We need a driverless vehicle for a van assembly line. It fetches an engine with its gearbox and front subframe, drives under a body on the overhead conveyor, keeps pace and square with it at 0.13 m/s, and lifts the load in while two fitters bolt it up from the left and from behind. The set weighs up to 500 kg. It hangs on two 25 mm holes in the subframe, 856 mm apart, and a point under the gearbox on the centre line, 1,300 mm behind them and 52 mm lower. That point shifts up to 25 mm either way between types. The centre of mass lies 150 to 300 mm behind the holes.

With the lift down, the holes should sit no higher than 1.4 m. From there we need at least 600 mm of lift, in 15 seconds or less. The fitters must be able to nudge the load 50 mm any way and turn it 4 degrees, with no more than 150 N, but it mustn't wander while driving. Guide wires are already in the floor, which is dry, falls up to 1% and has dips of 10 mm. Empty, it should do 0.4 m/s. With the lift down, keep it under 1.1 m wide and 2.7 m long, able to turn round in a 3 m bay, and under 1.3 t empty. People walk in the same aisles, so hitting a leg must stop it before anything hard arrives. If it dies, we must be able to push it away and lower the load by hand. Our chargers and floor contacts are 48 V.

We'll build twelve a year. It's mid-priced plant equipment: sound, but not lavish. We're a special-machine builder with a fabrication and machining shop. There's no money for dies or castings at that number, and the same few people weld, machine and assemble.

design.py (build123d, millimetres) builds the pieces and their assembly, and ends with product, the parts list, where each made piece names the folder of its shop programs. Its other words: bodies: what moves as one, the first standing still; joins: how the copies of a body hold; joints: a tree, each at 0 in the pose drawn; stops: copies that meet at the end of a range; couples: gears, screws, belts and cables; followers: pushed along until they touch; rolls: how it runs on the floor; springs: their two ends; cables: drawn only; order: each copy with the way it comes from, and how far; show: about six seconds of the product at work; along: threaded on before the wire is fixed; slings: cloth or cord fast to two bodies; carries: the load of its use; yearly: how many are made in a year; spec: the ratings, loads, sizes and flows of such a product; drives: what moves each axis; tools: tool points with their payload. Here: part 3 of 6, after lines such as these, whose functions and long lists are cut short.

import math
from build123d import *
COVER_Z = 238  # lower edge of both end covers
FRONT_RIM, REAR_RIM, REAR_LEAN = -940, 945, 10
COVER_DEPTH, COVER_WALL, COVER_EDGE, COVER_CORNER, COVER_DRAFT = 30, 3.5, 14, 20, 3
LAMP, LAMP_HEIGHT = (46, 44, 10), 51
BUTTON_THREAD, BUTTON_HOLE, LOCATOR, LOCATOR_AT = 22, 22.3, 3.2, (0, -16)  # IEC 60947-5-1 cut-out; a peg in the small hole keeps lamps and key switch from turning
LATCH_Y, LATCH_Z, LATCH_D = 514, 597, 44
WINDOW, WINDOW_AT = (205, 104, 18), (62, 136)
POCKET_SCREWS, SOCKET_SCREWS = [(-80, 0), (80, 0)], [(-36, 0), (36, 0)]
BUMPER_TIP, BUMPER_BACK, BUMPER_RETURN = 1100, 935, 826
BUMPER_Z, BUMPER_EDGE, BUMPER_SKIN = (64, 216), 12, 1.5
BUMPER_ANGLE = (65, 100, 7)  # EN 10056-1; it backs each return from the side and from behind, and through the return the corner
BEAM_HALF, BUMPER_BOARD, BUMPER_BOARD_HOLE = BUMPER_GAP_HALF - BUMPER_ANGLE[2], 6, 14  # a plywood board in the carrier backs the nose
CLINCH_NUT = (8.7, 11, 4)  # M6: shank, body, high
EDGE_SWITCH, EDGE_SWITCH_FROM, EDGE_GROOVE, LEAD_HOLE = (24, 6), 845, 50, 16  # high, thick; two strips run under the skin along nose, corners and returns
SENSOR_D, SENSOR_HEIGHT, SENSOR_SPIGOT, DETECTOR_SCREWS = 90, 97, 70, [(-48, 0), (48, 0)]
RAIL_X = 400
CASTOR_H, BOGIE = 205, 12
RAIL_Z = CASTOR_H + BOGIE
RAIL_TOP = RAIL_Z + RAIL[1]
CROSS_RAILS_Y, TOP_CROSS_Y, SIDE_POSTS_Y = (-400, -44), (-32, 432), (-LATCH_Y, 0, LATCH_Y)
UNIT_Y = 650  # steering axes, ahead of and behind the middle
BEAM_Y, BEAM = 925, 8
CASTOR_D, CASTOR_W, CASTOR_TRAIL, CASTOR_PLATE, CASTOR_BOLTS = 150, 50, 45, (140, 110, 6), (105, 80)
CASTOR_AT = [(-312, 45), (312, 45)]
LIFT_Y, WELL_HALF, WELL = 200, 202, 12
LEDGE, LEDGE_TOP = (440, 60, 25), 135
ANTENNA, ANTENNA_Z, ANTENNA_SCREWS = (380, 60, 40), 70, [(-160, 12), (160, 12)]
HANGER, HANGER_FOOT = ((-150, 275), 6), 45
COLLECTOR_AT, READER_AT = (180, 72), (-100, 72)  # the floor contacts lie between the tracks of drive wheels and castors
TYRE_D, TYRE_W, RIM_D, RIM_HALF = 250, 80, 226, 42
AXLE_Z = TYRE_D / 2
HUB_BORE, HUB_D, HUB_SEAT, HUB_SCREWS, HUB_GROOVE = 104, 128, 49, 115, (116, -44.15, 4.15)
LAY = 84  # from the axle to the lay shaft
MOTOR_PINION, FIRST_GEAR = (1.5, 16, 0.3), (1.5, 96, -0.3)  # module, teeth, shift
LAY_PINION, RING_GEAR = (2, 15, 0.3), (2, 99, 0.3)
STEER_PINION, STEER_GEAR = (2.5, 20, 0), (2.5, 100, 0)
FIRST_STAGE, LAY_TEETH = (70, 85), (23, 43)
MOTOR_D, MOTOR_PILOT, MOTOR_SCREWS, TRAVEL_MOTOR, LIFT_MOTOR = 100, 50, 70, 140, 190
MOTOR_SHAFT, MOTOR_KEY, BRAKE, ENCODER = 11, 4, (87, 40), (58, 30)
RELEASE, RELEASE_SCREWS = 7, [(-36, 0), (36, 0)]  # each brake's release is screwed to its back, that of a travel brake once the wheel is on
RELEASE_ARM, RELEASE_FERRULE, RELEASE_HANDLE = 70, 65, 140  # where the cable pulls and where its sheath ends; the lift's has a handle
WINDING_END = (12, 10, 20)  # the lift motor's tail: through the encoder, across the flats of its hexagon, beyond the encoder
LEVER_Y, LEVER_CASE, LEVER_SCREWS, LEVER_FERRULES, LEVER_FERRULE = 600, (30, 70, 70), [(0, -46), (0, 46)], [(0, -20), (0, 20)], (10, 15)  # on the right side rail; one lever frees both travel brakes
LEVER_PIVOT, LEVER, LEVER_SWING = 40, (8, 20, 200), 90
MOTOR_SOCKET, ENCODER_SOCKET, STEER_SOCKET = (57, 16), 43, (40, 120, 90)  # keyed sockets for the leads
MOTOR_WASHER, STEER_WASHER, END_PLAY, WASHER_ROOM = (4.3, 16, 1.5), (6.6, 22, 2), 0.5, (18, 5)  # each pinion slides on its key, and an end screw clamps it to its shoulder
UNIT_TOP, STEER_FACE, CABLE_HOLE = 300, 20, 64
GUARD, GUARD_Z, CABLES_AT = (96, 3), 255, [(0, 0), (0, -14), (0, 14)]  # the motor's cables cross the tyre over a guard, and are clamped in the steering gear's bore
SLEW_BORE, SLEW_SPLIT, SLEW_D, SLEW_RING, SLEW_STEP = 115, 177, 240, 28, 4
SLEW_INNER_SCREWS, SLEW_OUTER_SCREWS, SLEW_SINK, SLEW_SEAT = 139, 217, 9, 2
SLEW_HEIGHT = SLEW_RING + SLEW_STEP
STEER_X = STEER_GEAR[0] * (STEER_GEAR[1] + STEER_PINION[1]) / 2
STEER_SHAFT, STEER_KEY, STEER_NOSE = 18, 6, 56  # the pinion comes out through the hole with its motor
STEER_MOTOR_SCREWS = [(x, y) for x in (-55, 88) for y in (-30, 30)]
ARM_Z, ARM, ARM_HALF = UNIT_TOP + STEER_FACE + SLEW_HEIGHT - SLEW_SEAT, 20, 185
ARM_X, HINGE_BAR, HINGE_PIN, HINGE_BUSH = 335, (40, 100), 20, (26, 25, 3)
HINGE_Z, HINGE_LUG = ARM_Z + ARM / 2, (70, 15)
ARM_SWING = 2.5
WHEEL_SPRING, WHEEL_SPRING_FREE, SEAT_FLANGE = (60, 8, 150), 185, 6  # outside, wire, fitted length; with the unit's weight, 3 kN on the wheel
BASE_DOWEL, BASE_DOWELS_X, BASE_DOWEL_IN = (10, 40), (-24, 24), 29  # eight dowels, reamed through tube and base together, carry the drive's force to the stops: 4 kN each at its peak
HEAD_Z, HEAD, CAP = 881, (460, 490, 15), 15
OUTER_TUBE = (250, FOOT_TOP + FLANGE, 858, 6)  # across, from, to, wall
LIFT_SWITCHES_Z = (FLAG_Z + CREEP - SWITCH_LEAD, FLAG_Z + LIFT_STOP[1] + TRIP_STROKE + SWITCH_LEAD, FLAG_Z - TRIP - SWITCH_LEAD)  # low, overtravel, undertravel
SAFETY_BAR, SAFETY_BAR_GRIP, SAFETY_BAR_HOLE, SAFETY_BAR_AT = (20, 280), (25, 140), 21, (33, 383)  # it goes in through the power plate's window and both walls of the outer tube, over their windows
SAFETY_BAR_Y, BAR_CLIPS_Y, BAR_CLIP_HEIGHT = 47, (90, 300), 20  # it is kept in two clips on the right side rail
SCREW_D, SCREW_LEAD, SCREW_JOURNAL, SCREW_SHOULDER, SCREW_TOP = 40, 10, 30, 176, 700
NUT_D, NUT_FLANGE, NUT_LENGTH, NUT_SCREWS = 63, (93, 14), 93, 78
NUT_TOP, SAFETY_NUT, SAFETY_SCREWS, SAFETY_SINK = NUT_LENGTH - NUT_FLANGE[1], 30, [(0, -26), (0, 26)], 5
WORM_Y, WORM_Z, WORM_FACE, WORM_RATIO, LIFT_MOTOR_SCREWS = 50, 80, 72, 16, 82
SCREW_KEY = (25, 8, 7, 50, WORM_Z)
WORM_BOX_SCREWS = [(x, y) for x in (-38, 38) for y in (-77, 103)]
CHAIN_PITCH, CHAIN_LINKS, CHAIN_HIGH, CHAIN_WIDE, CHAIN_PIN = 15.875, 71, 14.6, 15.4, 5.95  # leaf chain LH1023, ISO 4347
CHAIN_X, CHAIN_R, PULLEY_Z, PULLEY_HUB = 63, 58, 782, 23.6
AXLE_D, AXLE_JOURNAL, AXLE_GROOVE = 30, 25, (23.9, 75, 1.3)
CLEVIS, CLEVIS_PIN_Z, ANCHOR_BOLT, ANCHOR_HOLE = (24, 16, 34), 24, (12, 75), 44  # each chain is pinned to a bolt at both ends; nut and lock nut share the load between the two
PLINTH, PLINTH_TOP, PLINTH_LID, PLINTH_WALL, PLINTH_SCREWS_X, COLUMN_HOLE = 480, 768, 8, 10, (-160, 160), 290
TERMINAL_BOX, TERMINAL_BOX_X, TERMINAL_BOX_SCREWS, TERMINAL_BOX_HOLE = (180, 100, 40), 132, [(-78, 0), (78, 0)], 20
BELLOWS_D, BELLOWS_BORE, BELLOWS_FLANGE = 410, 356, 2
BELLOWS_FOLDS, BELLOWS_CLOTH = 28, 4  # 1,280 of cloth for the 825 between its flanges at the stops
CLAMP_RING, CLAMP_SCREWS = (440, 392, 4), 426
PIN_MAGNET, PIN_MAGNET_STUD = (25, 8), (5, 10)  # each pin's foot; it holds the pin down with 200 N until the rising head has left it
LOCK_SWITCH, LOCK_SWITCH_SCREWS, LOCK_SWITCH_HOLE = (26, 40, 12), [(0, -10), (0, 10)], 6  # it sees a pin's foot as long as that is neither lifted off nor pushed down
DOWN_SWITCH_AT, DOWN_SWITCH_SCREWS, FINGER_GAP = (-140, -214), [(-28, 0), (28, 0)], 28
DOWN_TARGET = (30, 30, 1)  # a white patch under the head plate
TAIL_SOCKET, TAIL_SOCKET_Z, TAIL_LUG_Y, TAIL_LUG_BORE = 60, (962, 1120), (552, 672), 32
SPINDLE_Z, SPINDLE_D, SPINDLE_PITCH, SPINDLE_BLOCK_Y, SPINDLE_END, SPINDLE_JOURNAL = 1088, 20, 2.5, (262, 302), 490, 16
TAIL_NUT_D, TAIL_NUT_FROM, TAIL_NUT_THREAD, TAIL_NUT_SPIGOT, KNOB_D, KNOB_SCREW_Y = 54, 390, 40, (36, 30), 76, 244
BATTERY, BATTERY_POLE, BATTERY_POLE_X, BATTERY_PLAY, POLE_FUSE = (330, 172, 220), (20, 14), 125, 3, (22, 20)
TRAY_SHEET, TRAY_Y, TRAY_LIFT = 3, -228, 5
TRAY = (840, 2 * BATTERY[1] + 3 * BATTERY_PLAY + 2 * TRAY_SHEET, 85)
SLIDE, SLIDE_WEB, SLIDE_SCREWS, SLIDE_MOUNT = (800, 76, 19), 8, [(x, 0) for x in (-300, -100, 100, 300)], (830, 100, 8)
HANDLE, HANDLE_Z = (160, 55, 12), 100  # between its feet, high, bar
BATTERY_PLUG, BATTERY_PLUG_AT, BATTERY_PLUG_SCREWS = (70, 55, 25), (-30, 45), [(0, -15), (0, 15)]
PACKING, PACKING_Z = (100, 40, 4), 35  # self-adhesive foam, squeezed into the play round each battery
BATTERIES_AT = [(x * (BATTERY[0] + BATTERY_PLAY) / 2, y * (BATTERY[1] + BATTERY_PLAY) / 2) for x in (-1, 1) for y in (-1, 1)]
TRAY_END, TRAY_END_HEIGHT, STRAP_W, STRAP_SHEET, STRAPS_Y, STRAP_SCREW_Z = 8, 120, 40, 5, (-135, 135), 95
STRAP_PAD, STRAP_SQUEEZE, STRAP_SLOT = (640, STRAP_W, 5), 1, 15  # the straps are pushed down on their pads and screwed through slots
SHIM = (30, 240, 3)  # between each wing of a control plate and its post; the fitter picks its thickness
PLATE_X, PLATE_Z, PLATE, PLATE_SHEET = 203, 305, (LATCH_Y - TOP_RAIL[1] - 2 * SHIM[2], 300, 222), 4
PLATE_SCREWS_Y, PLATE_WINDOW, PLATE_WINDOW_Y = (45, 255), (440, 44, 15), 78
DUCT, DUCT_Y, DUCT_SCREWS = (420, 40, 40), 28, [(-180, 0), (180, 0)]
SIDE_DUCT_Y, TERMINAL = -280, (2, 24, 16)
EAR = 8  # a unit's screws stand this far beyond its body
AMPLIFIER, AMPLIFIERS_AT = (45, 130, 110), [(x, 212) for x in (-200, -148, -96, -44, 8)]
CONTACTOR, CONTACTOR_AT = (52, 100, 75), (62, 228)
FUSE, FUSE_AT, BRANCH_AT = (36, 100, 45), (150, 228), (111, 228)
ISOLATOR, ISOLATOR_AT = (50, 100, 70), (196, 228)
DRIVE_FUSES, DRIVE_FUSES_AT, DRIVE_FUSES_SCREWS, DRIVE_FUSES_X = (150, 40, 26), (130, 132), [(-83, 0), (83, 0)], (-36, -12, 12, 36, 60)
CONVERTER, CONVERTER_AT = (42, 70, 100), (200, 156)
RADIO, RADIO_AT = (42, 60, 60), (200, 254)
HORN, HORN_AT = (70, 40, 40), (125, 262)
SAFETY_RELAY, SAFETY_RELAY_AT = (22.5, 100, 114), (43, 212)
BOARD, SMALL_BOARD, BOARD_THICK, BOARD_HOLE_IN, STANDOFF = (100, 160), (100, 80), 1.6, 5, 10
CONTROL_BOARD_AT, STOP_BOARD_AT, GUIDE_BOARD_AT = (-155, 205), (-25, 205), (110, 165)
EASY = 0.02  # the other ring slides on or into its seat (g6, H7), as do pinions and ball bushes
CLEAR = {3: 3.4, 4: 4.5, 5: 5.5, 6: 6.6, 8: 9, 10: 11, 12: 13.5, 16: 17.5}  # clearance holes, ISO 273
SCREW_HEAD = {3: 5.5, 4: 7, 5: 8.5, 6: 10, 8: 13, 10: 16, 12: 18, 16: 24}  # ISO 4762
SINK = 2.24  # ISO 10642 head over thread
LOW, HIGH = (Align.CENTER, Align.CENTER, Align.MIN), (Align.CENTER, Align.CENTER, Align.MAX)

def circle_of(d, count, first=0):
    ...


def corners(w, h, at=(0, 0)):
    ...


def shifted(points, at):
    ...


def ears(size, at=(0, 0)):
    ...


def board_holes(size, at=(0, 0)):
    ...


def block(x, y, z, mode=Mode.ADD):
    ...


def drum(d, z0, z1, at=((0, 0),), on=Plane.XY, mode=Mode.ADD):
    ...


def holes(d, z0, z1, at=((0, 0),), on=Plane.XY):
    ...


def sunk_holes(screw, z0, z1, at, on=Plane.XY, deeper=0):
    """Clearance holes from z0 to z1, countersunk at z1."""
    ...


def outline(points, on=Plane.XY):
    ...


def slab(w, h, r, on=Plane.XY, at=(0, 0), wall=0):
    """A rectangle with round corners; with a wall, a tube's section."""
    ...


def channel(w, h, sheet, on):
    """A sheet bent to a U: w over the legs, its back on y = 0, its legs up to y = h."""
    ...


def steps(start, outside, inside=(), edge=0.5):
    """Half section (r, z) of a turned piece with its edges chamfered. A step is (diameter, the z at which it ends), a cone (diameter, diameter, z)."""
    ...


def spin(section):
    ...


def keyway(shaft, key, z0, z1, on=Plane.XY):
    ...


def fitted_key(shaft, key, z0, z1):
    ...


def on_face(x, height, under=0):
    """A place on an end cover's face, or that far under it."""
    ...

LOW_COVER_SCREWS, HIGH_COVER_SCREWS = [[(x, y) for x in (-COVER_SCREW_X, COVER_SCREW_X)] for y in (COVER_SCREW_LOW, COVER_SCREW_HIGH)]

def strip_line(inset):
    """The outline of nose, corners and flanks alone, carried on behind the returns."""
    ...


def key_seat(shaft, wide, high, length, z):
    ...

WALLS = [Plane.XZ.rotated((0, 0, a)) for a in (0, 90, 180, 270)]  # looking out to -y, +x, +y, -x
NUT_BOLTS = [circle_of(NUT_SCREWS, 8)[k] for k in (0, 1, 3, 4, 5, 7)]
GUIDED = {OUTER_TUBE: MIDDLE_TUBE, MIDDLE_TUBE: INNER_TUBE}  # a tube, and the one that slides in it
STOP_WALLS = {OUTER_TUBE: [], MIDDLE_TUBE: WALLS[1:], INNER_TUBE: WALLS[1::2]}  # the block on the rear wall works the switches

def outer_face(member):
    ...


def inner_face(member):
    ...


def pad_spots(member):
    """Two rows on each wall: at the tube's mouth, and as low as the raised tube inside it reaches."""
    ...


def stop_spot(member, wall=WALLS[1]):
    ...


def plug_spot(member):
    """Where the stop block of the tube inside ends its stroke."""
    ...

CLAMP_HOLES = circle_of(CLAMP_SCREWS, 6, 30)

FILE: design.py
TAIL_NUT = steps(TAIL_NUT_FROM, [(TAIL_NUT_D, TAIL_LUG_Y[0]), (TAIL_NUT_SPIGOT[0] + 0.06, TAIL_LUG_Y[0] + TAIL_NUT_SPIGOT[1])],
                 [(SPINDLE_D, TAIL_NUT_FROM + TAIL_NUT_THREAD), (SPINDLE_D, 22, TAIL_NUT_FROM + TAIL_NUT_THREAD + 0.6), (22, TAIL_LUG_Y[0] + TAIL_NUT_SPIGOT[1])], 1)
KNOB = steps(180, [(KNOB_D - 16, KNOB_D, 188), (KNOB_D, 222), (KNOB_D, 36, 230), (36, SPINDLE_BLOCK_Y[0] - 0.2)], [(SPINDLE_JOURNAL, SPINDLE_BLOCK_Y[0] - 0.2)])


def make_knob():
    with BuildPart() as knob:
        spin(KNOB)
        holes(6, 0, KNOB_D, [(0, KNOB_SCREW_Y)], Plane.XZ)
    return knob.part


# ---------------------------------------------------------------- battery tray and control plates
SLIDE_Z = SLIDE_MOUNT[1] / 2 - TRAY_LIFT
HANDLE_FEET = [(side * HANDLE[0] / 2, 0) for side in (-1, 1)]
TRAY_END_X = BATTERY[0] + 1.5 * BATTERY_PLAY
STRAP_LENGTH = 2 * (TRAY_END_X + TRAY_END + STRAP_SHEET)
STRAP_TOP = TRAY_SHEET + BATTERY[2] + STRAP_PAD[2] - STRAP_SQUEEZE + STRAP_SHEET
PLUS_POLE = (BATTERIES_AT[3][0] + BATTERY_POLE_X, BATTERIES_AT[3][1])
POLE_TOP = TRAY_SHEET + BATTERY[2] + BATTERY_POLE[1]
STRAP_LEG = STRAP_TOP - STRAP_SCREW_Z + 15
POWER_UNITS = [(AMPLIFIER, at) for at in AMPLIFIERS_AT] + [(CONTACTOR, CONTACTOR_AT), (FUSE, BRANCH_AT), (FUSE, FUSE_AT), (ISOLATOR, ISOLATOR_AT)]
LOGIC_UNITS = [(CONVERTER, CONVERTER_AT), (RADIO, RADIO_AT), (HORN, HORN_AT), (SAFETY_RELAY, SAFETY_RELAY_AT)]
POWER_SCREWS = [p for unit in POWER_UNITS for p in ears(*unit)] + shifted(DRIVE_FUSES_SCREWS, DRIVE_FUSES_AT)
LOGIC_SCREWS = [p for unit in LOGIC_UNITS for p in ears(*unit)]
BOARD_POSTS = board_holes(BOARD, CONTROL_BOARD_AT) + board_holes(BOARD, STOP_BOARD_AT) + board_holes(SMALL_BOARD, GUIDE_BOARD_AT)


def make_tray():
    with BuildPart() as tray:
        extrude(channel(TRAY[1], TRAY[2], TRAY_SHEET, Plane.YZ), TRAY[0] / 2, both=True)
        for wall in WALLS[::2]:
            holes(CLEAR[5], TRAY[1] / 2 - TRAY_SHEET, TRAY[1] / 2, shifted(SLIDE_SCREWS, (0, SLIDE_Z)), wall)
    return tray.part


def make_tray_end():
    with BuildPart() as end:
        extrude(slab(TRAY[1] - 2 * TRAY_SHEET, TRAY_END_HEIGHT, 4, at=(0, TRAY_END_HEIGHT / 2)), TRAY_END)
        sunk_holes(6, TRAY_END, 0, shifted(HANDLE_FEET, (0, HANDLE_Z)))
        holes(5, 0, TRAY_END, shifted(BATTERY_PLUG_SCREWS, BATTERY_PLUG_AT))
        holes(6, 0, TRAY_END, [(y, STRAP_SCREW_Z - TRAY_SHEET) for y in STRAPS_Y])
    return end.part


def make_strap():
    """Its back lies on z = 0, its legs point up."""
    with BuildPart() as strap:
        extrude(channel(STRAP_LENGTH, STRAP_LEG, STRAP_SHEET, Plane.YZ), STRAP_W / 2, both=True)
        with BuildSketch(Plane.XZ):
            with Locations((0, STRAP_TOP - STRAP_SCREW_Z)):
                SlotOverall(STRAP_SLOT, CLEAR[6], rotation=90)
        extrude(amount=STRAP_LENGTH, both=True, mode=Mode.SUBTRACT)
    return strap.part


def make_strap_pad():
    with BuildPart() as pad:
        Box(*STRAP_PAD, align=HIGH)
    return pad.part


def make_packing():
    with BuildPart() as packing:
        Box(*PACKING, align=LOW)
    return packing.part


def packed_faces(x, y):
    """Where a battery wears its packing: toward the tray's end, the tray's side, and the next battery round."""
    u, v = math.copysign(1, x), math.copysign(1, y)
    ways = [(u, 0), (0, v), (-u, 0) if u == v else (0, -v)]
    return [Plane(origin=(x + a * BATTERY[0] / 2, y + b * BATTERY[1] / 2, PACKING_Z), x_dir=(-b, a, 0), z_dir=(a, b, 0)) for a, b in ways]


def make_control_plate(screws, posts=()):
    """The units stand on z = 0, the wings point the same way."""
    with BuildPart() as plate:
        extrude(channel(PLATE[0], PLATE[2], PLATE_SHEET, Plane.XZ.shift_origin((0, 0, -PLATE_SHEET))), -PLATE[1])
        extrude(slab(*PLATE_WINDOW, at=(0, PLATE_WINDOW_Y)), -PLATE_SHEET, mode=Mode.SUBTRACT)
        holes(4, -PLATE_SHEET, 0, screws + shifted(DUCT_SCREWS, (0, DUCT_Y)))
        if posts:
            holes(3, -PLATE_SHEET, 0, posts)
        holes(CLEAR[6], -PLATE[0], PLATE[0], [(y, RAIL_X - PLATE_X) for y in PLATE_SCREWS_Y], Plane.YZ)
    return plate.part


def make_shim():
    """A screw of the wing passes through each hole."""
    with BuildPart() as shim:
        extrude(slab(SHIM[0], SHIM[1], 4, at=(0, sum(PLATE_SCREWS_Y) / 2)), SHIM[2])
        holes(CLEAR[6], 0, SHIM[2], [(0, y) for y in PLATE_SCREWS_Y])
    return shim.part


def make_board(size):
    with BuildPart() as board:
        Box(*size, BOARD_THICK, align=LOW)
        holes(3.2, 0, BOARD_THICK, board_holes(size))
    return board.part


def hexagon(across, z0, z1, mode=Mode.ADD):
    extrude(outline(circle_of(across / math.cos(math.pi / 6), 6), Plane.XY.offset(z0)), z1 - z0, mode=mode)


def make_cap_screw(d, length):
    with BuildPart() as screw:
        spin([(0, -length), (0.42 * d, -length), (d / 2, 0.08 * d - length), (d / 2, 0), (SCREW_HEAD[d] / 2, 0), (SCREW_HEAD[d] / 2, 0.9 * d), (SCREW_HEAD[d] / 2 - 0.1 * d, d), (0, d)])
        hexagon(0.8 * d, 0.45 * d, d, Mode.SUBTRACT)
    return screw.part


def make_sunk_screw(d, length):
    with BuildPart() as screw:
        spin([(0, -length), (0.42 * d, -length), (d / 2, 0.08 * d - length), (d / 2, (1 - SINK) * d / 2), (SINK * d / 2, 0), (0, 0)])
        hexagon(0.62 * d, -0.44 * d, 0, Mode.SUBTRACT)
    return screw.part


def make_button_screw(d, length):
    with BuildPart() as screw:
        spin([(0, -length), (d / 2, -length), (d / 2, 0), (0.875 * d, 0), (0.875 * d, 0.08 * d), (0.72 * d, 0.36 * d), (0.4 * d, 0.55 * d), (0, 0.55 * d)])
        hexagon(0.62 * d, 0.2 * d, d, Mode.SUBTRACT)
    return screw.part


def make_set_screw(d, length):
    with BuildPart() as screw:
        spin([(0, -length), (0.42 * d, -length), (d / 2, 0.08 * d - length), (d / 2, 0), (0, 0)])
        hexagon(d / 2, -0.45 * d, 0, Mode.SUBTRACT)
    return screw.part


def make_nut(d, across, height):
    with BuildPart() as nut:
        hexagon(across, 0, height)
        holes(d, 0, height)
    return nut.part


PULL_DOWEL = steps(0, [(BASE_DOWEL[0] + 0.01, BASE_DOWEL[1])], [(0, BASE_DOWEL[1] - 12), (5, BASE_DOWEL[1])], 0.3)


def make_clinch_nut():
    with BuildPart() as nut:
        drum(CLINCH_NUT[0], -0.9, 0)
        drum(CLINCH_NUT[1], 0, CLINCH_NUT[2])
        holes(6, -0.9, CLINCH_NUT[2])
    return nut.part


def make_ring(bore, d, height):
    with BuildPart() as ring:
        drum(d, 0, height)
        if bore:
            holes(bore, 0, height)
    return ring.part


def make_circlip(bore, d, thick):
    with BuildPart() as clip:
        drum(d, 0, thick)
        holes(bore, 0, thick)
        block((0, d), (-0.06 * bore, 0.06 * bore), (0, thick), Mode.SUBTRACT)
    return clip.part


def race(r, z, rise):
    """Where two rings of a bearing meet: the rolling elements stand as a ridge."""
    return [(r, z - rise), (r + rise, z), (r, z + rise)]


def make_inner_ring(bore, d, width):
    return make_ring(bore, bore + 0.32 * (d - bore), width)


def make_outer_ring(bore, d, width):
    return make_ring(bore + 0.32 * (d - bore) + 0.2, d, width)


TAPER_BORE = 30  # bore
TAPER_OD = 55  # outside diameter
TAPER_T = 17  # width in all, back to back
TAPER_B = 17  # width of the inner ring
TAPER_CW = 13  # width of the outer ring
TAPER_RI = 1  # inner ring: corner radius at the back, smallest
TAPER_RO = 1.0  # outer ring: corner radius at the back, smallest
TAPER_ROLLER = 5.9  # roller diameter, middle
TAPER_N = 19  # rollers
TAPER_ANGLE = 15.996  # outer raceway from the axis
TAPER_LEAN = 14.064  # roller axis from the shaft's axis
TAPER_APEX = -76.837  # height where the cones meet
TAPER_S = 87.448  # from there to the roller's middle

def make_taper_outer_ring():
    slope = math.tan(math.radians(TAPER_ANGLE))
    with BuildPart() as ring:
        Cylinder(TAPER_OD / 2, TAPER_CW, align=(Align.CENTER, Align.CENTER, Align.MIN))
        fillet(ring.edges().filter_by(GeomType.CIRCLE).sort_by(Axis.Z)[0], TAPER_RO)
        Cone(0.04 - TAPER_APEX * slope, 0.04 + (TAPER_CW - TAPER_APEX) * slope, TAPER_CW, align=(Align.CENTER, Align.CENTER, Align.MIN), mode=Mode.SUBTRACT)
    return ring.part


def make_taper_inner_ring():
    half = math.radians(TAPER_ANGLE - TAPER_LEAN)  # the roller's own taper
    slope = math.tan(math.radians(TAPER_LEAN) - half)
    long = 0.68 * TAPER_B
    low, high = TAPER_T - 0.87 * TAPER_B, TAPER_T - 0.19 * TAPER_B  # the raceway lies between two ribs
    r_low, r_high = (low - TAPER_APEX) * slope + 0.05, (high - TAPER_APEX) * slope + 0.05
    cage = (TAPER_BORE + TAPER_OD) / 4 + 0.2 * TAPER_ROLLER
    flare = 0.41 * TAPER_B * math.tan(math.radians(TAPER_LEAN))
    with BuildPart() as ring:
        with Locations((0, 0, (low + high) / 2)):
            Cone(cage - flare, cage + flare, 0.82 * TAPER_B)
            Cone(cage - flare - 0.12 * TAPER_ROLLER, cage + flare - 0.12 * TAPER_ROLLER, 0.82 * TAPER_B, mode=Mode.SUBTRACT)
        with Locations(*[Rot(0, 0, 360 * k / TAPER_N) * Pos(0, 0, TAPER_APEX) * Rot(0, TAPER_LEAN, 0) * Pos(0, 0, TAPER_S) for k in range(TAPER_N)]):
            Cone((TAPER_S - long / 2) * math.tan(half), (TAPER_S + long / 2) * math.tan(half), long)
        with BuildSketch(Plane.XZ):
            Polygon((TAPER_BORE / 2, TAPER_T - TAPER_B), (r_low + 0.12 * TAPER_ROLLER, TAPER_T - TAPER_B), (r_low + 0.12 * TAPER_ROLLER, low), (r_low, low), (r_high, high),
                    (r_high + 0.35 * TAPER_ROLLER, high), (r_high + 0.35 * TAPER_ROLLER, TAPER_T), (TAPER_BORE / 2, TAPER_T), align=None)
        revolve(axis=Axis.Z)
        fillet(ring.edges().filter_by(GeomType.CIRCLE).group_by(Axis.Z)[-1].sort_by(SortBy.RADIUS)[0], TAPER_RI)
    return ring.part


CIRCLIP_T = 1.2  # ring thickness
CIRCLIP_LUG = 4.4  # height of the lugs, across the ring
CIRCLIP_B = 3  # ring's width opposite the gap
CIRCLIP_HOLE = 2  # plier holes
CIRCLIP_WIDE = 4  # width of a lug, along the ring
CIRCLIP_GROOVE = AXLE_GROOVE[0]  # groove diameter
CIRCLIP_GAP = 3.6  # gap between the lugs, fitted


def make_circlip_ring():
    inner = CIRCLIP_GROOVE / 2  # it sits on the groove's floor
    across = CIRCLIP_GAP / 2 + CIRCLIP_WIDE / 2  # from the middle to a plier hole
    with BuildPart() as ring:
        with BuildSketch() as flat:
            with Locations((0, 0.2 * CIRCLIP_B)):
                Circle(inner + 0.8 * CIRCLIP_B)  # off centre: the ring thins towards its lugs
            with Locations((-across, -0.6 * inner), (across, -0.6 * inner)):
                Rectangle(CIRCLIP_WIDE, inner + CIRCLIP_LUG, align=(Align.CENTER, Align.MAX))
            Circle(inner + CIRCLIP_LUG, mode=Mode.INTERSECT)
            Circle(inner, mode=Mode.SUBTRACT)
            Rectangle(CIRCLIP_GAP, inner + 2 * CIRCLIP_LUG, align=(Align.CENTER, Align.MAX), mode=Mode.SUBTRACT)
            fillet(flat.vertices(), 0.15 * CIRCLIP_B)
            down = math.sqrt((inner + CIRCLIP_LUG - CIRCLIP_HOLE) ** 2 - across**2)
            with Locations((-across, -down), (across, -down)):
                Circle(CIRCLIP_HOLE / 2, mode=Mode.SUBTRACT)  # for the pliers
        extrude(amount=CIRCLIP_T)
    return ring.part


def make_slewing_inner_ring():
    r, spots = SLEW_SPLIT / 2 - 0.05, circle_of(SLEW_INNER_SCREWS, 8)
    with BuildPart() as ring:
        spin([(SLEW_BORE / 2, 0), (r, 0), *race(r, SLEW_HEIGHT / 2, 7), (r, SLEW_RING), (SLEW_BORE / 2, SLEW_RING)])
        holes(CLEAR[8], 0, SLEW_RING, spots)
        holes(14, SLEW_RING - SLEW_SINK, SLEW_RING, spots)
    return ring.part


def make_slewing_outer_ring():
    r = SLEW_SPLIT / 2 + 0.05
    with BuildPart() as ring:
        spin([(r, SLEW_HEIGHT), *race(r, SLEW_HEIGHT / 2, 7)[::-1], (r, SLEW_STEP), (SLEW_D / 2, SLEW_STEP), (SLEW_D / 2, SLEW_HEIGHT)])
        holes(8, SLEW_STEP, SLEW_HEIGHT, circle_of(SLEW_OUTER_SCREWS, 8))
    return ring.part


def make_tyre():
    with BuildPart() as tyre:
        spin(steps(-TYRE_W / 2, [(TYRE_D, TYRE_W / 2)], [(RIM_D, TYRE_W / 2)], 0))
        fillet(tyre.edges().filter_by(GeomType.CIRCLE).group_by(SortBy.RADIUS)[-1], 5)
    return tyre.part


CASTOR_AXLE = Plane.YZ.shift_origin((0, CASTOR_TRAIL, CASTOR_D / 2 - CASTOR_H))


def make_castor_plate():
    with BuildPart() as plate:
        extrude(slab(CASTOR_PLATE[0], CASTOR_PLATE[1], 10), -CASTOR_PLATE[2])
        holes(CLEAR[10], -CASTOR_PLATE[2], 0, corners(*CASTOR_BOLTS))
        spin([(0, -34), (14, -34), (14, -30.1), (9, -30.1), (9, -17.9), (44, -17.9), (38, -CASTOR_PLATE[2]), (0, -CASTOR_PLATE[2])])  # race and king pin
    return plate.part


def make_castor_fork():
    z = CASTOR_D / 2 - CASTOR_H
    with BuildPart() as fork:
        extrude(channel(CASTOR_W + 22, 130, 6, Plane((0, 0, -24), (1, 0, 0), (0, 1, 0))), 80, both=True)
        extrude(outline([(-40, -24), (-40, -36), (CASTOR_TRAIL - 16, z - 16), (CASTOR_TRAIL + 18, z - 16), (CASTOR_TRAIL + 18, z + 20), (40, -24)], Plane.YZ), CASTOR_W, both=True, mode=Mode.INTERSECT)
        drum(88, -24, -18)
        holes(18.2, -30, -18)
        drum(16, -CASTOR_W / 2 - 11, CASTOR_W / 2 + 11, on=CASTOR_AXLE)
        for side in (-1, 1):
            drum(24, side * (CASTOR_W / 2 + 11), side * (CASTOR_W / 2 + 19), on=CASTOR_AXLE)
    return fork.part


def make_castor_wheel():
    with BuildPart() as wheel:
        drum(CASTOR_D, -CASTOR_W / 2, CASTOR_W / 2, on=CASTOR_AXLE)
        fillet(wheel.edges().filter_by(GeomType.CIRCLE), 6)
        for side in (-1, 1):
            holes(CASTOR_D - 40, side * 8, side * CASTOR_W, on=CASTOR_AXLE)
        drum(44, -CASTOR_W / 2 - 4.8, CASTOR_W / 2 + 4.8, on=CASTOR_AXLE)
        holes(16.2, -CASTOR_W, CASTOR_W, on=CASTOR_AXLE)
    return wheel.part


def make_stator(length, flanged=False):
    """The face lies on z = 0, the can behind it."""
    with BuildPart() as stator:
        spin([(8.05, -length), (MOTOR_D / 2, -length), (MOTOR_D / 2, 0), (MOTOR_PILOT / 2 - 0.02, 0), (MOTOR_PILOT / 2 - 0.02, 3), (10.05, 3), (10.05, -20), (31, -20), (31, 25 - length), (8.05, 25 - length)])
        drum(22, -MOTOR_SOCKET[0], 5 - MOTOR_D / 2, [(0, MOTOR_SOCKET[1] - length)], Plane.XZ)
        if flanged:
            extrude(slab(MOTOR_D, MOTOR_D, 8), -10)
            holes(20.1, -10, 0)
            holes(CLEAR[6], -10, 0, corners(LIFT_MOTOR_SCREWS, LIFT_MOTOR_SCREWS))
        else:
            holes(6, -14, 0, circle_of(MOTOR_SCREWS, 4))
    return stator.part


def make_rotor(length, shaft, key, reach, end_screw=0, winding=False):
    back = -length - BRAKE[1] - ENCODER[1]
    with BuildPart() as rotor:
        spin(steps(back + 6, [(8, -length - BRAKE[1] + 10), (16, -length - 14), (70, -length - 6), (16, 27 - length), (60, -22), (20, 0), (15 if shaft < 15 else 20, 20 if shaft < 15 else 2), (shaft - EASY, reach)], edge=0))
        fitted_key(shaft, key, reach - 15, reach - 1)
        if end_screw:
            holes(end_screw, reach - 10, reach)
        if winding:
            drum(WINDING_END[0], back - 2, -length - 14)
            hexagon(WINDING_END[1], back - WINDING_END[2], back)
    return rotor.part


def make_brake():
    with BuildPart() as brake:
        spin(steps(-BRAKE[1], [(BRAKE[0], -16), (BRAKE[0] - 6, -4), (BRAKE[0], 0)], [(18, -14.3), (72, -5.7), (18, 0)], 0))
        holes(4, -BRAKE[1], 10 - BRAKE[1], RELEASE_SCREWS)
    return brake.part


def make_brake_release(by_cable=False):
    """Turning the arm lifts the brake on a ball ramp, and it springs back."""
    band, arm = (-RELEASE, 0), RELEASE_ARM + 8 if by_cable else -RELEASE_HANDLE
    with BuildPart() as release:
        drum(BRAKE[0], *band)
        extrude(slab(abs(arm), 14, 5, at=(arm / 2, 0)), -RELEASE)
        if by_cable:
            block((10, arm), (34, 42), band)
            drum(LEVER_FERRULE[0], -RELEASE_FERRULE, -42, [(RELEASE_ARM, -RELEASE / 2)], Plane.XZ)
            drum(2, -34, 0, [(RELEASE_ARM, -RELEASE / 2)], Plane.XZ)
        holes(ENCODER[0] + 2, *band)
        block((-8, 8), (0, BRAKE[0]), band, Mode.SUBTRACT)
        holes(CLEAR[4], *band, RELEASE_SCREWS)
    return release.part


LEVER_AXIS = Plane.YZ.shift_origin((0, 0, LEVER_PIVOT))


def make_lever_case():
    """It stands on z = 0; the lever meets a peg at each end of its swing."""
    half, peg = LEVER_CASE[0] / 2, LEVER[1] / 2 + 4
    with BuildPart() as case:
        extrude(slab(LEVER_CASE[0], 2 * LEVER_SCREWS[1][1] + 18, 4), 4)
        extrude(slab(LEVER_CASE[0], LEVER_CASE[1], 4), LEVER_CASE[2])
        drum(LEVER_FERRULE[0], LEVER_CASE[2], LEVER_CASE[2] + LEVER_FERRULE[1], LEVER_FERRULES)
        drum(8, 0, half + LEVER[0], [(-peg, 24), (24, -peg)], LEVER_AXIS)
        holes(12.1, -half, half, on=LEVER_AXIS)
        holes(CLEAR[6], 0, 4, LEVER_SCREWS)
    return case.part


def make_release_lever():
    half = LEVER_CASE[0] / 2 + 0.1
    with BuildPart() as lever:
        extrude(slab(LEVER[1], LEVER[2], 8, LEVER_AXIS.offset(half), (0, LEVER[2] / 2)), LEVER[0])
        drum(30, half, half + LEVER[0], on=LEVER_AXIS)
        drum(12, -half, half, on=LEVER_AXIS)
        drum(18, -half - 3, -half, on=LEVER_AXIS)
    return lever.part


def make_encoder(hollow=False):
    with BuildPart() as encoder:
        spin(steps(-ENCODER[1], [(ENCODER[0], 0)], [(WINDING_END[0] + 0.2, 0)] if hollow else [(0, 4 - ENCODER[1]), (8.2, 0)]))
        drum(14, -ENCODER_SOCKET, -20, [(0, -ENCODER[1] / 2)], Plane.XZ)
    return encoder.part


STEER_WORM = Plane.XZ.shift_origin((40, 0, 44))
MOTOR_SHAFT_END, STEER_SHAFT_END = FIRST_STAGE[1] + 1 - END_PLAY - HUB_SEAT, UNIT_TOP + END_PLAY - ARM_Z - ARM  # from each motor's face


def make_steering_motor():
    with BuildPart() as motor:
        extrude(slab(165, 90, 8, at=(17.5, 0)), 8)
        extrude(slab(115, 90, 14, at=(12.5, 0)), 80)
        drum(STEER_NOSE - 0.04, -42, 0)
        drum(72, -158, -45, on=STEER_WORM)
        extrude(outline(circle_of(WINDING_END[1] / math.cos(math.pi / 6), 6), STEER_WORM.offset(40)), 5 + WINDING_END[2])  # the worm's free end, to wind the wheel straight by hand
        drum(18, 60, STEER_SOCKET[2], [STEER_SOCKET[:2]])
        holes(22.1, -42, 20)
        holes(56, 20, 68)
        holes(CLEAR[8], 0, 8, STEER_MOTOR_SCREWS)
    return motor.part


def make_steering_output():
    shoulder = STEER_SHAFT_END - END_PLAY + STEER_FACE + 2
    with BuildPart() as output:
        spin(steps(STEER_SHAFT_END, [(STEER_SHAFT - EASY, shoulder), (22, 20.2), (55, 67.8)], edge=0))
        fitted_key(STEER_SHAFT, STEER_KEY, STEER_SHAFT_END + 2, shoulder - 2)
        holes(6, STEER_SHAFT_END, STEER_SHAFT_END + 16)
    return output.part


def make_proximity_switch(length, nut_z):
    """M12 x 1; its face lies on z = 0."""
    with BuildPart() as switch:
        drum(12, 0, length)
        hexagon(17, nut_z, nut_z + 4)
    return switch.part


WORM = Plane.YZ.shift_origin((0, WORM_Y, WORM_Z))


def make_worm_case():
    with BuildPart() as case:
        extrude(slab(120, 150, 16, Plane.XY.offset(WORM_Z - 45), (0, 13)), 86)
        extrude(slab(100, 210, 10, Plane.XY.offset(LEDGE_TOP), (0, 13)), -14)
        extrude(slab(MOTOR_D, MOTOR_D, 8, WORM.offset(WORM_FACE)), -16)
        holes(60, WORM_Z + 39, LEDGE_TOP)
        holes(40.1, WORM_Z - 45, LEDGE_TOP)
        holes(80, WORM_Z - 12.2, WORM_Z + 12.2)
        holes(21.1, -50, 20, on=WORM)
        holes(30.1, -50.2, -39.8, on=WORM)
        holes(30.1, 19.8, WORM_FACE, on=WORM)
        holes(MOTOR_PILOT, WORM_FACE - 4, WORM_FACE, on=WORM)
        holes(6, WORM_FACE - 14, WORM_FACE, corners(LIFT_MOTOR_SCREWS, LIFT_MOTOR_SCREWS), WORM)
        holes(CLEAR[8], LEDGE_TOP - 14, LEDGE_TOP, WORM_BOX_SCREWS)
    return case.part


def make_worm_wheel():
    with BuildPart() as wheel:
        spin(steps(WORM_Z - 45, [(40, WORM_Z - 12), (78, WORM_Z + 12), (40, WORM_Z + 38)], [(25, WORM_Z + 38)], 0))
        keyway(25, 8, WORM_Z - 45, WORM_Z + 38)
    return wheel.part


def make_worm():
    with BuildPart() as worm:
        spin(steps(-50, [(30, -40), (21, 20), (30, WORM_FACE - 5)], [(0, 28), (19.04, WORM_FACE - 5)], 0))
        keyway(19, 6, 28, WORM_FACE - 5)
    return worm.part


def make_ball_screw():
    with BuildPart() as screw:
        spin(steps(WORM_Z - 35, [(24.98, WORM_Z + 38), (SCREW_JOURNAL, LEDGE_TOP + 1), (SCREW_JOURNAL + 0.015, SCREW_SHOULDER), (SCREW_D, SCREW_TOP)]))
        extrude(key_seat(*SCREW_KEY), 10, mode=Mode.SUBTRACT)
    return screw.part


def make_ball_nut():
    with BuildPart() as nut:
        spin(steps(-NUT_FLANGE[1], [(NUT_FLANGE[0], 0), (NUT_D - 0.03, NUT_TOP)], [(SCREW_D, NUT_TOP)]))
        holes(CLEAR[8], -NUT_FLANGE[1], 0, NUT_BOLTS)
        holes(4, -NUT_FLANGE[1], -1, SAFETY_SCREWS)
    return nut.part


def make_safety_nut():
    with BuildPart() as nut:
        spin(steps(0, [(NUT_D - 1, SAFETY_NUT)], [(SCREW_D + 0.4, SAFETY_NUT)]))
        holes(CLEAR[4], 0, SAFETY_NUT, SAFETY_SCREWS)
        holes(SCREW_HEAD[4] + 1, 0, SAFETY_SINK, SAFETY_SCREWS)
    return nut.part


def make_lock_nut(bore, d, height):
    """A slotted nut; the face that bears lies on z = 0."""
    with BuildPart() as nut:
        spin(steps(-height, [(d, -2), (d, d - 7, 0)], [(bore, 0)], 0))
        with PolarLocations(d / 2, 4):
            Box(4, 5, 3 * height, mode=Mode.SUBTRACT)
    return nut.part


def make_chain(links):
    """Links of a chain that never reach the pulley; the eye of the first lies on the origin."""
    with BuildPart() as chain:
        with BuildSketch():
            Rectangle(CHAIN_HIGH - 4, links * CHAIN_PITCH, align=(Align.CENTER, Align.MIN))
            with Locations(*[(0, k * CHAIN_PITCH) for k in range(links + 1)]):
                Circle(CHAIN_HIGH / 2)
            Circle(CHAIN_PIN / 2 + 0.03, mode=Mode.SUBTRACT)
        extrude(amount=CHAIN_WIDE / 2, both=True)
    return chain.part


def make_pulley():
    tread, groove_half = 2 * CHAIN_R - CHAIN_HIGH - 0.04, CHAIN_WIDE / 2 + 0.8
    with BuildPart() as pulley:
        spin(steps(-PULLEY_HUB / 2, [(tread + 11, -groove_half), (tread, groove_half), (tread + 11, PULLEY_HUB / 2)], [(AXLE_JOURNAL, PULLEY_HUB / 2)]))
    return pulley.part


def make_anchor_bolt():
    """The underside of its fork lies on z = 0; it is drawn with its pin, which split pins keep in."""
    with BuildPart() as bolt:
        Box(*CLEVIS, align=LOW)
        block((-CHAIN_WIDE / 2 - 0.2, CHAIN_WIDE / 2 + 0.2), (-CLEVIS[1], CLEVIS[1]), (CLEVIS_PIN_Z - CHAIN_HIGH / 2 - 2, CLEVIS[2]), Mode.SUBTRACT)
        drum(CHAIN_PIN, -CLEVIS[0] / 2 - 3, CLEVIS[0] / 2 + 3, [(0, CLEVIS_PIN_Z)], Plane.YZ)
        drum(ANCHOR_BOLT[0], -ANCHOR_BOLT[1], 0)
    return bolt.part


def make_bellows():
    height, cuff = HEAD_Z - PLINTH_TOP, BELLOWS_FLANGE + CLAMP_RING[2] + 1
    neck, pitch = CLAMP_RING[1] / 2 - 2, (HEAD_Z - PLINTH_TOP - 2 * cuff) / BELLOWS_FOLDS
    folds = [(BELLOWS_D / 2 if k % 2 else BELLOWS_BORE / 2 + BELLOWS_CLOTH, cuff + k * pitch / 2) for k in range(1, 2 * BELLOWS_FOLDS)]
    outside = [(CLAMP_RING[0] / 2, 0), (CLAMP_RING[0] / 2, BELLOWS_FLANGE), (neck, BELLOWS_FLANGE), (neck, cuff), *folds,
               (neck, height - cuff), (neck, height - BELLOWS_FLANGE), (CLAMP_RING[0] / 2, height - BELLOWS_FLANGE), (CLAMP_RING[0] / 2, height)]
    inside = [(neck - 3, 0), (neck - 3, cuff + 0.5), *[(r - BELLOWS_CLOTH, z) for r, z in folds], (neck - 3, height - cuff - 0.5), (neck - 3, height)]
    with BuildPart() as bellows:
        spin(outside + inside[::-1])
        for z in (0, height - BELLOWS_FLANGE):
            holes(CLEAR[4], z, z + BELLOWS_FLANGE, CLAMP_HOLES)
    return bellows.part


def make_down_switch():
    """It looks up at its target across a gap that takes a finger."""
    height = HEAD_Z - DOWN_TARGET[2] - PLINTH_TOP - FINGER_GAP
    with BuildPart() as switch:
        extrude(slab(70, 26, 4), 4)
        extrude(slab(36, 26, 4), height)
        holes(16, height - 1, height)
        holes(CLEAR[5], 0, 4, DOWN_SWITCH_SCREWS)
    return switch.part


def make_lock_switch():
    with BuildPart() as switch:
        extrude(slab(LOCK_SWITCH[0], LOCK_SWITCH[1], 2), LOCK_SWITCH[2])
        holes(CLEAR[4], 0, LOCK_SWITCH[2], LOCK_SWITCH_SCREWS)
    return switch.part


def make_pin_magnet():
    with BuildPart() as magnet:
        spin(steps(0, [PIN_MAGNET, (PIN_MAGNET_STUD[0], PIN_MAGNET[1] + PIN_MAGNET_STUD[1])]))
    return magnet.part


def make_bar_clip():
    with BuildPart() as clip:
        with BuildSketch(Plane.XZ):
            Rectangle(12, BAR_CLIP_HEIGHT, align=(Align.CENTER, Align.MIN))
            with Locations((0, BAR_CLIP_HEIGHT)):
                Circle(SAFETY_BAR[0] / 2 + 1.6)
                Circle(SAFETY_BAR[0] / 2, mode=Mode.SUBTRACT)
                Rectangle(SAFETY_BAR[0] - 1.4, SAFETY_BAR[0], align=(Align.CENTER, Align.MIN), mode=Mode.SUBTRACT)
        extrude(amount=8, both=True)
        holes(CLEAR[4], 0, BAR_CLIP_HEIGHT)
        holes(SCREW_HEAD[4] + 1, 4, BAR_CLIP_HEIGHT)
    return clip.part


def make_terminal_box():
    """Its back lies on z = 0; its screws stand in wells."""
    with BuildPart() as box:
        Box(*TERMINAL_BOX, align=LOW)
        fillet(box.edges().filter_by(Axis.Y).group_by(Axis.Z)[-1], 8)
        block((20 - TERMINAL_BOX[0] / 2, TERMINAL_BOX[0] / 2 - 20), (3 - TERMINAL_BOX[1] / 2, TERMINAL_BOX[1] / 2 - 3), (3, TERMINAL_BOX[2] - 3), Mode.SUBTRACT)
        holes(TERMINAL_BOX_HOLE, 0, 3)
        holes(CLEAR[5], 0, 4, TERMINAL_BOX_SCREWS)
        holes(10, 4, TERMINAL_BOX[2], TERMINAL_BOX_SCREWS)
    return box.part


def make_lamp():
    with BuildPart() as lamp:
        extrude(slab(LAMP[0], LAMP[1], 5), LAMP[2])
        fillet(lamp.edges().group_by(Axis.Z)[-1], 3)
        spin([(0, -24), (10, -24), (10, -12), (BUTTON_HOLE / 2 + 0.5, -COVER_WALL - 0.1), (BUTTON_THREAD / 2, -COVER_WALL - 0.1), (BUTTON_THREAD / 2, 0), (0, 0)])
        drum(LOCATOR - 0.2, -3, 0, [LOCATOR_AT])
    return lamp.part


def make_button(head, peg=False):
    """A fitting for a 22 mm panel hole, M22 x 1.5; head is its shape in front of the panel."""
    with BuildPart() as button:
        spin(steps(-48, [(20, -16), (BUTTON_THREAD, 0), *head]))
        if peg:
            drum(LOCATOR - 0.2, -3, 0, [LOCATOR_AT])
    return button.part


def make_latch():
    with BuildPart() as latch:
        spin([(0, -16), (4, -16), (4, 0), (LATCH_D / 2, 0), (LATCH_D / 2, 2), (LATCH_D / 2 - 4, 5), (0, 5)])
        hexagon(6, 1, 5, Mode.SUBTRACT)
    return latch.part


def make_flanged_unit(size, screws, flange=4):
    """A sealed unit on a flange with two screw holes."""
    with BuildPart() as unit:
        extrude(slab(2 * screws[1][0] + 14, size[1], 4), flange)
        extrude(slab(size[0], size[1], 5), size[2])
        holes(CLEAR[5], 0, flange, screws)
    return unit.part


def make_socket():
    with BuildPart() as socket:
        add(make_flanged_unit((52, 44, 56), SOCKET_SCREWS))
        holes(16, 40, 56, [(-12, 0), (12, 0)])
    return socket.part


def make_collector():
    with BuildPart() as collector:
        add(make_flanged_unit((140, 50, 90), POCKET_SCREWS))
        for x in (-40, 40):  # sprung shoes
            block((x - 20, x + 20), (15 - COLLECTOR_AT[1], 0), (15, 80))
    return collector.part


def make_detector():
    with BuildPart() as detector:
        extrude(slab(112, 60, 5), 3)
        extrude(slab(70, 60, 5), 20)
        holes(CLEAR[4], 0, 3, DETECTOR_SCREWS)
    return detector.part


def make_antenna():
    with BuildPart() as antenna:
        extrude(slab(ANTENNA[0], ANTENNA[1], 8), 8)
        extrude(slab(ANTENNA[0] - 100, ANTENNA[1], 8), ANTENNA[2])
        holes(CLEAR[6], 0, 8, ANTENNA_SCREWS)
    return antenna.part


def make_edge_switch():
    with BuildPart() as switch:
        extrude(strip_line(BUMPER_SKIN) - strip_line(BUMPER_SKIN + EDGE_SWITCH[1]), EDGE_SWITCH[0] / 2, both=True)
        split(bisect_by=Plane.XZ.offset(-EDGE_SWITCH_FROM), keep=Keep.BOTTOM)
    return switch.part


BATTERY_POLES = [(-BATTERY_POLE_X, 0), (BATTERY_POLE_X, 0)]


def make_battery():
    with BuildPart() as battery:
        extrude(slab(BATTERY[0], BATTERY[1], 6), BATTERY[2])
        chamfer(battery.faces().filter_by(Axis.Z).edges(), 3)
        drum(BATTERY_POLE[0], BATTERY[2], BATTERY[2] + BATTERY_POLE[1], BATTERY_POLES)
        holes(8, BATTERY[2] + 1, BATTERY[2] + BATTERY_POLE[1], BATTERY_POLES)
    return battery.part


def make_pole_cover():
    """A rubber cap, a little narrower than its pole."""
    with BuildPart() as cover:
        spin(steps(0, [(BATTERY_POLE[0] + 8, BATTERY_POLE[1] + 6)], [(BATTERY_POLE[0] - 0.4, BATTERY_POLE[1] + 3), (9, BATTERY_POLE[1] + 6)], 1))
    return cover.part


def make_slide_rail():
    """The fixed member of a telescopic slide; the tray's wall lies on z = 0."""
    with BuildPart() as rail:
        block((-SLIDE[0] / 2, SLIDE[0] / 2), (-SLIDE[1] / 2, SLIDE[1] / 2), (2, SLIDE[2]))
        block((-SLIDE[0] / 2, SLIDE[0] / 2), (SLIDE_WEB - SLIDE[1] / 2, SLIDE[1] / 2 - SLIDE_WEB), (2, SLIDE[2] - SLIDE_WEB), Mode.SUBTRACT)
        holes(6, SLIDE[2] - SLIDE_WEB, SLIDE[2], SLIDE_SCREWS)
    return rail.part


def make_slide_runner():
    """The members that draw out, with the lever that unlocks them."""
    half, top = SLIDE[1] / 2 - SLIDE_WEB - 0.03, SLIDE[2] - SLIDE_WEB - 0.03
    with BuildPart() as runner:
        block((-SLIDE[0] / 2, SLIDE[0] / 2), (-half, half), (0, top))
        block((SLIDE[0] / 2, SLIDE[0] / 2 + 25), (-12, 12), (3, 9))
        holes(5, 0, top, SLIDE_SCREWS)
    return runner.part


def make_handle():
    (left, _), (right, _), top = *HANDLE_FEET, HANDLE[1] - HANDLE[2] / 2
    with BuildPart() as handle:
        with BuildLine(Plane.XZ) as bow:
            FilletPolyline((left, 0), (left, top), (right, top), (right, 0), radius=20)
        with BuildSketch():
            with Locations(HANDLE_FEET[0]):
                Circle(HANDLE[2] / 2)
        sweep(path=bow.line)
        holes(6, 0, 12, HANDLE_FEET)
    return handle.part


def make_battery_plug(screws=()):
    """One half of the battery's connector."""
    with BuildPart() as half:
        extrude(slab(BATTERY_PLUG[0], BATTERY_PLUG[1], 3), BATTERY_PLUG[2])
        if screws:
            holes(CLEAR[5], 0, BATTERY_PLUG[2], screws)
    return half.part


def make_unit(size, fins=0, knob=0):
    """A unit for the control plates: two ears, a row of terminals, and a heat sink or a knob."""
    w, h, deep = size
    with BuildPart() as unit:
        extrude(slab(min(w, 30), h + 4 * EAR, 3), 3)
        Box(w, h, deep, align=LOW)
        for k in range(fins):
            block((w / 2 - 8, w / 2), (-h / 2, h / 2), (10 + 12 * k, 17 + 12 * k), Mode.SUBTRACT)
        block((-w / 2 + 3, w / 2 - 9), (TERMINAL[0] - h / 2, TERMINAL[1] - h / 2), (deep, deep + TERMINAL[2]))
        if knob:
            drum(knob, deep, deep + 22, [(0, h / 6)])
        holes(CLEAR[4], 0, 3, ears(size))
    return unit.part


def make_drive_fuses():
    """Five fuses on a plus bar, and a minus bar; both bars' studs lie at the end toward -x."""
    w, h, deep = DRIVE_FUSES
    with BuildPart() as fuses:
        extrude(slab(w + 4 * EAR, 30, 3), 3)
        Box(w, h, deep, align=LOW)
        for x in DRIVE_FUSES_X:
            block((x - 5, x + 5), (-4, h / 2 - 2), (deep, deep + 10))
        holes(CLEAR[4], 0, 3, DRIVE_FUSES_SCREWS)
    return fuses.part


def make_duct(length=DUCT[0], screws=DUCT_SCREWS):
    with BuildPart() as duct:
        extrude(channel(DUCT[1], DUCT[2], 2, Plane.YZ), length / 2, both=True)
        with GridLocations(30, 1, length // 30 - 1, 1):
            with Locations((0, 0, 14)):
                Box(12, 2 * DUCT[1], DUCT[2], align=LOW, mode=Mode.SUBTRACT)
        holes(CLEAR[4], 0, 2, screws)
    return duct.part


def make_grommet(d, deep, bore):
    """Rubber, a little wider than its hole; the flange lies on z = 0. Without a bore it is a plug."""
    with BuildPart() as grommet:
        spin(steps(-deep, [(d - 1, d + 0.4, 2 - deep), (d + 0.4, 0), (d + 8, 2)], [(bore, 2)], 0))
    return grommet.part


def make_cable_clamp():
    with BuildPart() as clamp:
        add(make_grommet(CABLE_HOLE, 18, 0))
        for d, at in zip((10, 6, 5), CABLES_AT):
            holes(d, -18, 2, [at])
    return clamp.part


def make_edge_trim():
    """A rubber channel that lines the window of a control plate."""
    window = lambda more, z: slab(PLATE_WINDOW[0] + 2 * more, PLATE_WINDOW[1] + 2 * more, PLATE_WINDOW[2] + more, Plane.XY.offset(z))
    with BuildPart() as trim:
        extrude(window(4, -PLATE_SHEET - 1.5), PLATE_SHEET + 3)
        extrude(window(5, -PLATE_SHEET), PLATE_SHEET, mode=Mode.SUBTRACT)
        extrude(window(0, -PLATE_SHEET), PLATE_SHEET)
        extrude(window(-2, -PLATE_SHEET - 1.5), PLATE_SHEET + 3, mode=Mode.SUBTRACT)
    return trim.part


def make_pole_fuse():
    with BuildPart() as fuse:
        spin(steps(-10, [(8, 0), POLE_FUSE]))
    return fuse.part


def make_standoff():
    with BuildPart() as standoff:
        hexagon(5.5, 0, STANDOFF)
        drum(3, -6, 0)
        holes(3, STANDOFF - 7, STANDOFF)
    return standoff.part


# ---------------------------------------------------------------- places
ON_X, ON_Y, OUT = Plane.YZ.location, Plane.XZ.location, Plane(origin=(0, 0, 0), x_dir=(-1, 0, 0), z_dir=(0, 1, 0)).location
FLIP, ALONG_Y = Rot(180, 0, 0), Rot(-90, 0, 0)
TURNS = [Rot(0, 0, 0), Rot(0, 0, 180)]  # right, left
ENDS = TURNS[::-1]  # front, rear
FRONT, REAR = Pos(0, FRONT_RIM, COVER_Z) * ON_Y, Pos(0, REAR_RIM, COVER_Z) * Rot(REAR_LEAN, 0, 0) * OUT
COVERS = [FRONT, REAR]
COVER_FIXINGS = [cover * on_face(*at) for cover in COVERS for at in LOW_COVER_SCREWS + HIGH_COVER_SCREWS]
BEAMS = [end * Pos(0, BEAM_Y, 0) * OUT for end in ENDS]
ANTENNAS = [end * Pos(0, BEAM_Y - BEAM, ANTENNA_Z) * ON_Y for end in ENDS]
BUMPERS = [end * Pos(0, 0, sum(BUMPER_Z) / 2) for end in ENDS]
BUMPER_CORNERS = [end * Pos(0, BUMPER_RETURN - BUMPER_ANGLE[2], (BUMPER_Z[0] + RAIL_Z) / 2) * Rot(0, a, 0) * Pos(BEAM_HALF, 0) for end in ENDS for a in (0, 180)]
LEVER_FOOT = Pos(RAIL_X, LEVER_Y, RAIL_TOP)
BAR_CLIPS = [Pos(RAIL_X, y, RAIL_TOP) for y in BAR_CLIPS_Y]
POCKETS = [Pos(0, *WINDOW_AT) * turn * Pos(RAIL_X, 0, 0) * ON_X for turn in TURNS]
HANGER_FACE = Pos(0, CROSS_RAILS_Y[0] + HANGER[1] / 2, 0) * OUT
UNITS = [end * Pos(0, UNIT_Y, 0) for end in ENDS]
CASTORS = [unit * Pos(*at, CASTOR_H) for unit in UNITS for at in CASTOR_AT]
AXLES = [unit * Pos(0, 0, AXLE_Z) * ON_X for unit in UNITS]
LAY_PHASE = 180 / FIRST_GEAR[1]

RING_PHASE = 90 + (LAY_PHASE + 4 * 360 / LAY_PINION[1] - 90) * LAY_PINION[1] / RING_GEAR[1]
WHEELS = [axle * Rot(0, 0, RING_PHASE) for axle in AXLES]
LAYS = [axle * Pos(0, LAY, 0) * Rot(0, 0, LAY_PHASE) for axle in AXLES]
MOTORS = [axle * Pos(0, 0, HUB_SEAT) for axle in AXLES]
STEERS = [unit * Pos(0, 0, UNIT_TOP) for unit in UNITS]
ARMS = [unit * Pos(0, 0, ARM_Z) for unit in UNITS]
STEER_MOTORS = [arm * Pos(STEER_X, 0, ARM) for arm in ARMS]
STEER_PHASE = Rot(0, 0, 180 / STEER_PINION[1])
HINGES = [unit * Pos(-ARM_X, 0, HINGE_Z) for unit in UNITS]
RODS = [unit * Pos(ARM_X, 0, 0) for unit in UNITS]
SPRING_Z = ARM_Z + ARM + SEAT_FLANGE
SPRING_TOP = SPRING_Z + WHEEL_SPRING[2]
DROOP_Z = HINGE_Z - (2 * ARM_X + 25) * math.tan(math.radians(ARM_SWING)) - ARM / 2  # the washer that the arm comes down on
NUT_16 = 14.8
ROD_NUTS_Z = [RAIL_Z, DROOP_Z - 3 - NUT_16, SPRING_TOP + SEAT_FLANGE + 3, SPRING_TOP + SEAT_FLANGE + 3 + NUT_16]
COLUMN = Pos(0, LIFT_Y, 0)
SIDES = [COLUMN * wall.location for wall in WALLS]
LIFT_STOPS = [COLUMN * wall.location * Pos(*stop_spot(m, wall), outer_face(m)) for m in GUIDED.values() for wall in STOP_WALLS[m]]
PADS = [(side * Pos(*at), m) for m in GUIDED for side in SIDES for at in pad_spots(m)]
STOP_PLUGS_AT = [(side * Pos(*plug_spot(m)), m) for m in GUIDED for side in SIDES[1::2]]
LIFT_SWITCHES = [SIDES[2] * Pos(0, z, inner_face(OUTER_TUBE) + 0.5) for z in LIFT_SWITCHES_Z]
LIFT_DRIVE = COLUMN * WORM.location * Pos(0, 0, WORM_FACE) * Rot(0, 180, 0)
BRAKE_BACKS = [motor * Pos(0, 0, -TRAVEL_MOTOR - BRAKE[1]) for motor in MOTORS] + [LIFT_DRIVE * Pos(0, 0, -LIFT_MOTOR - BRAKE[1])]
PULLEYS = [COLUMN * Pos(x, 0, PULLEY_Z) * ON_X for x in (-CHAIN_X, CHAIN_X)]
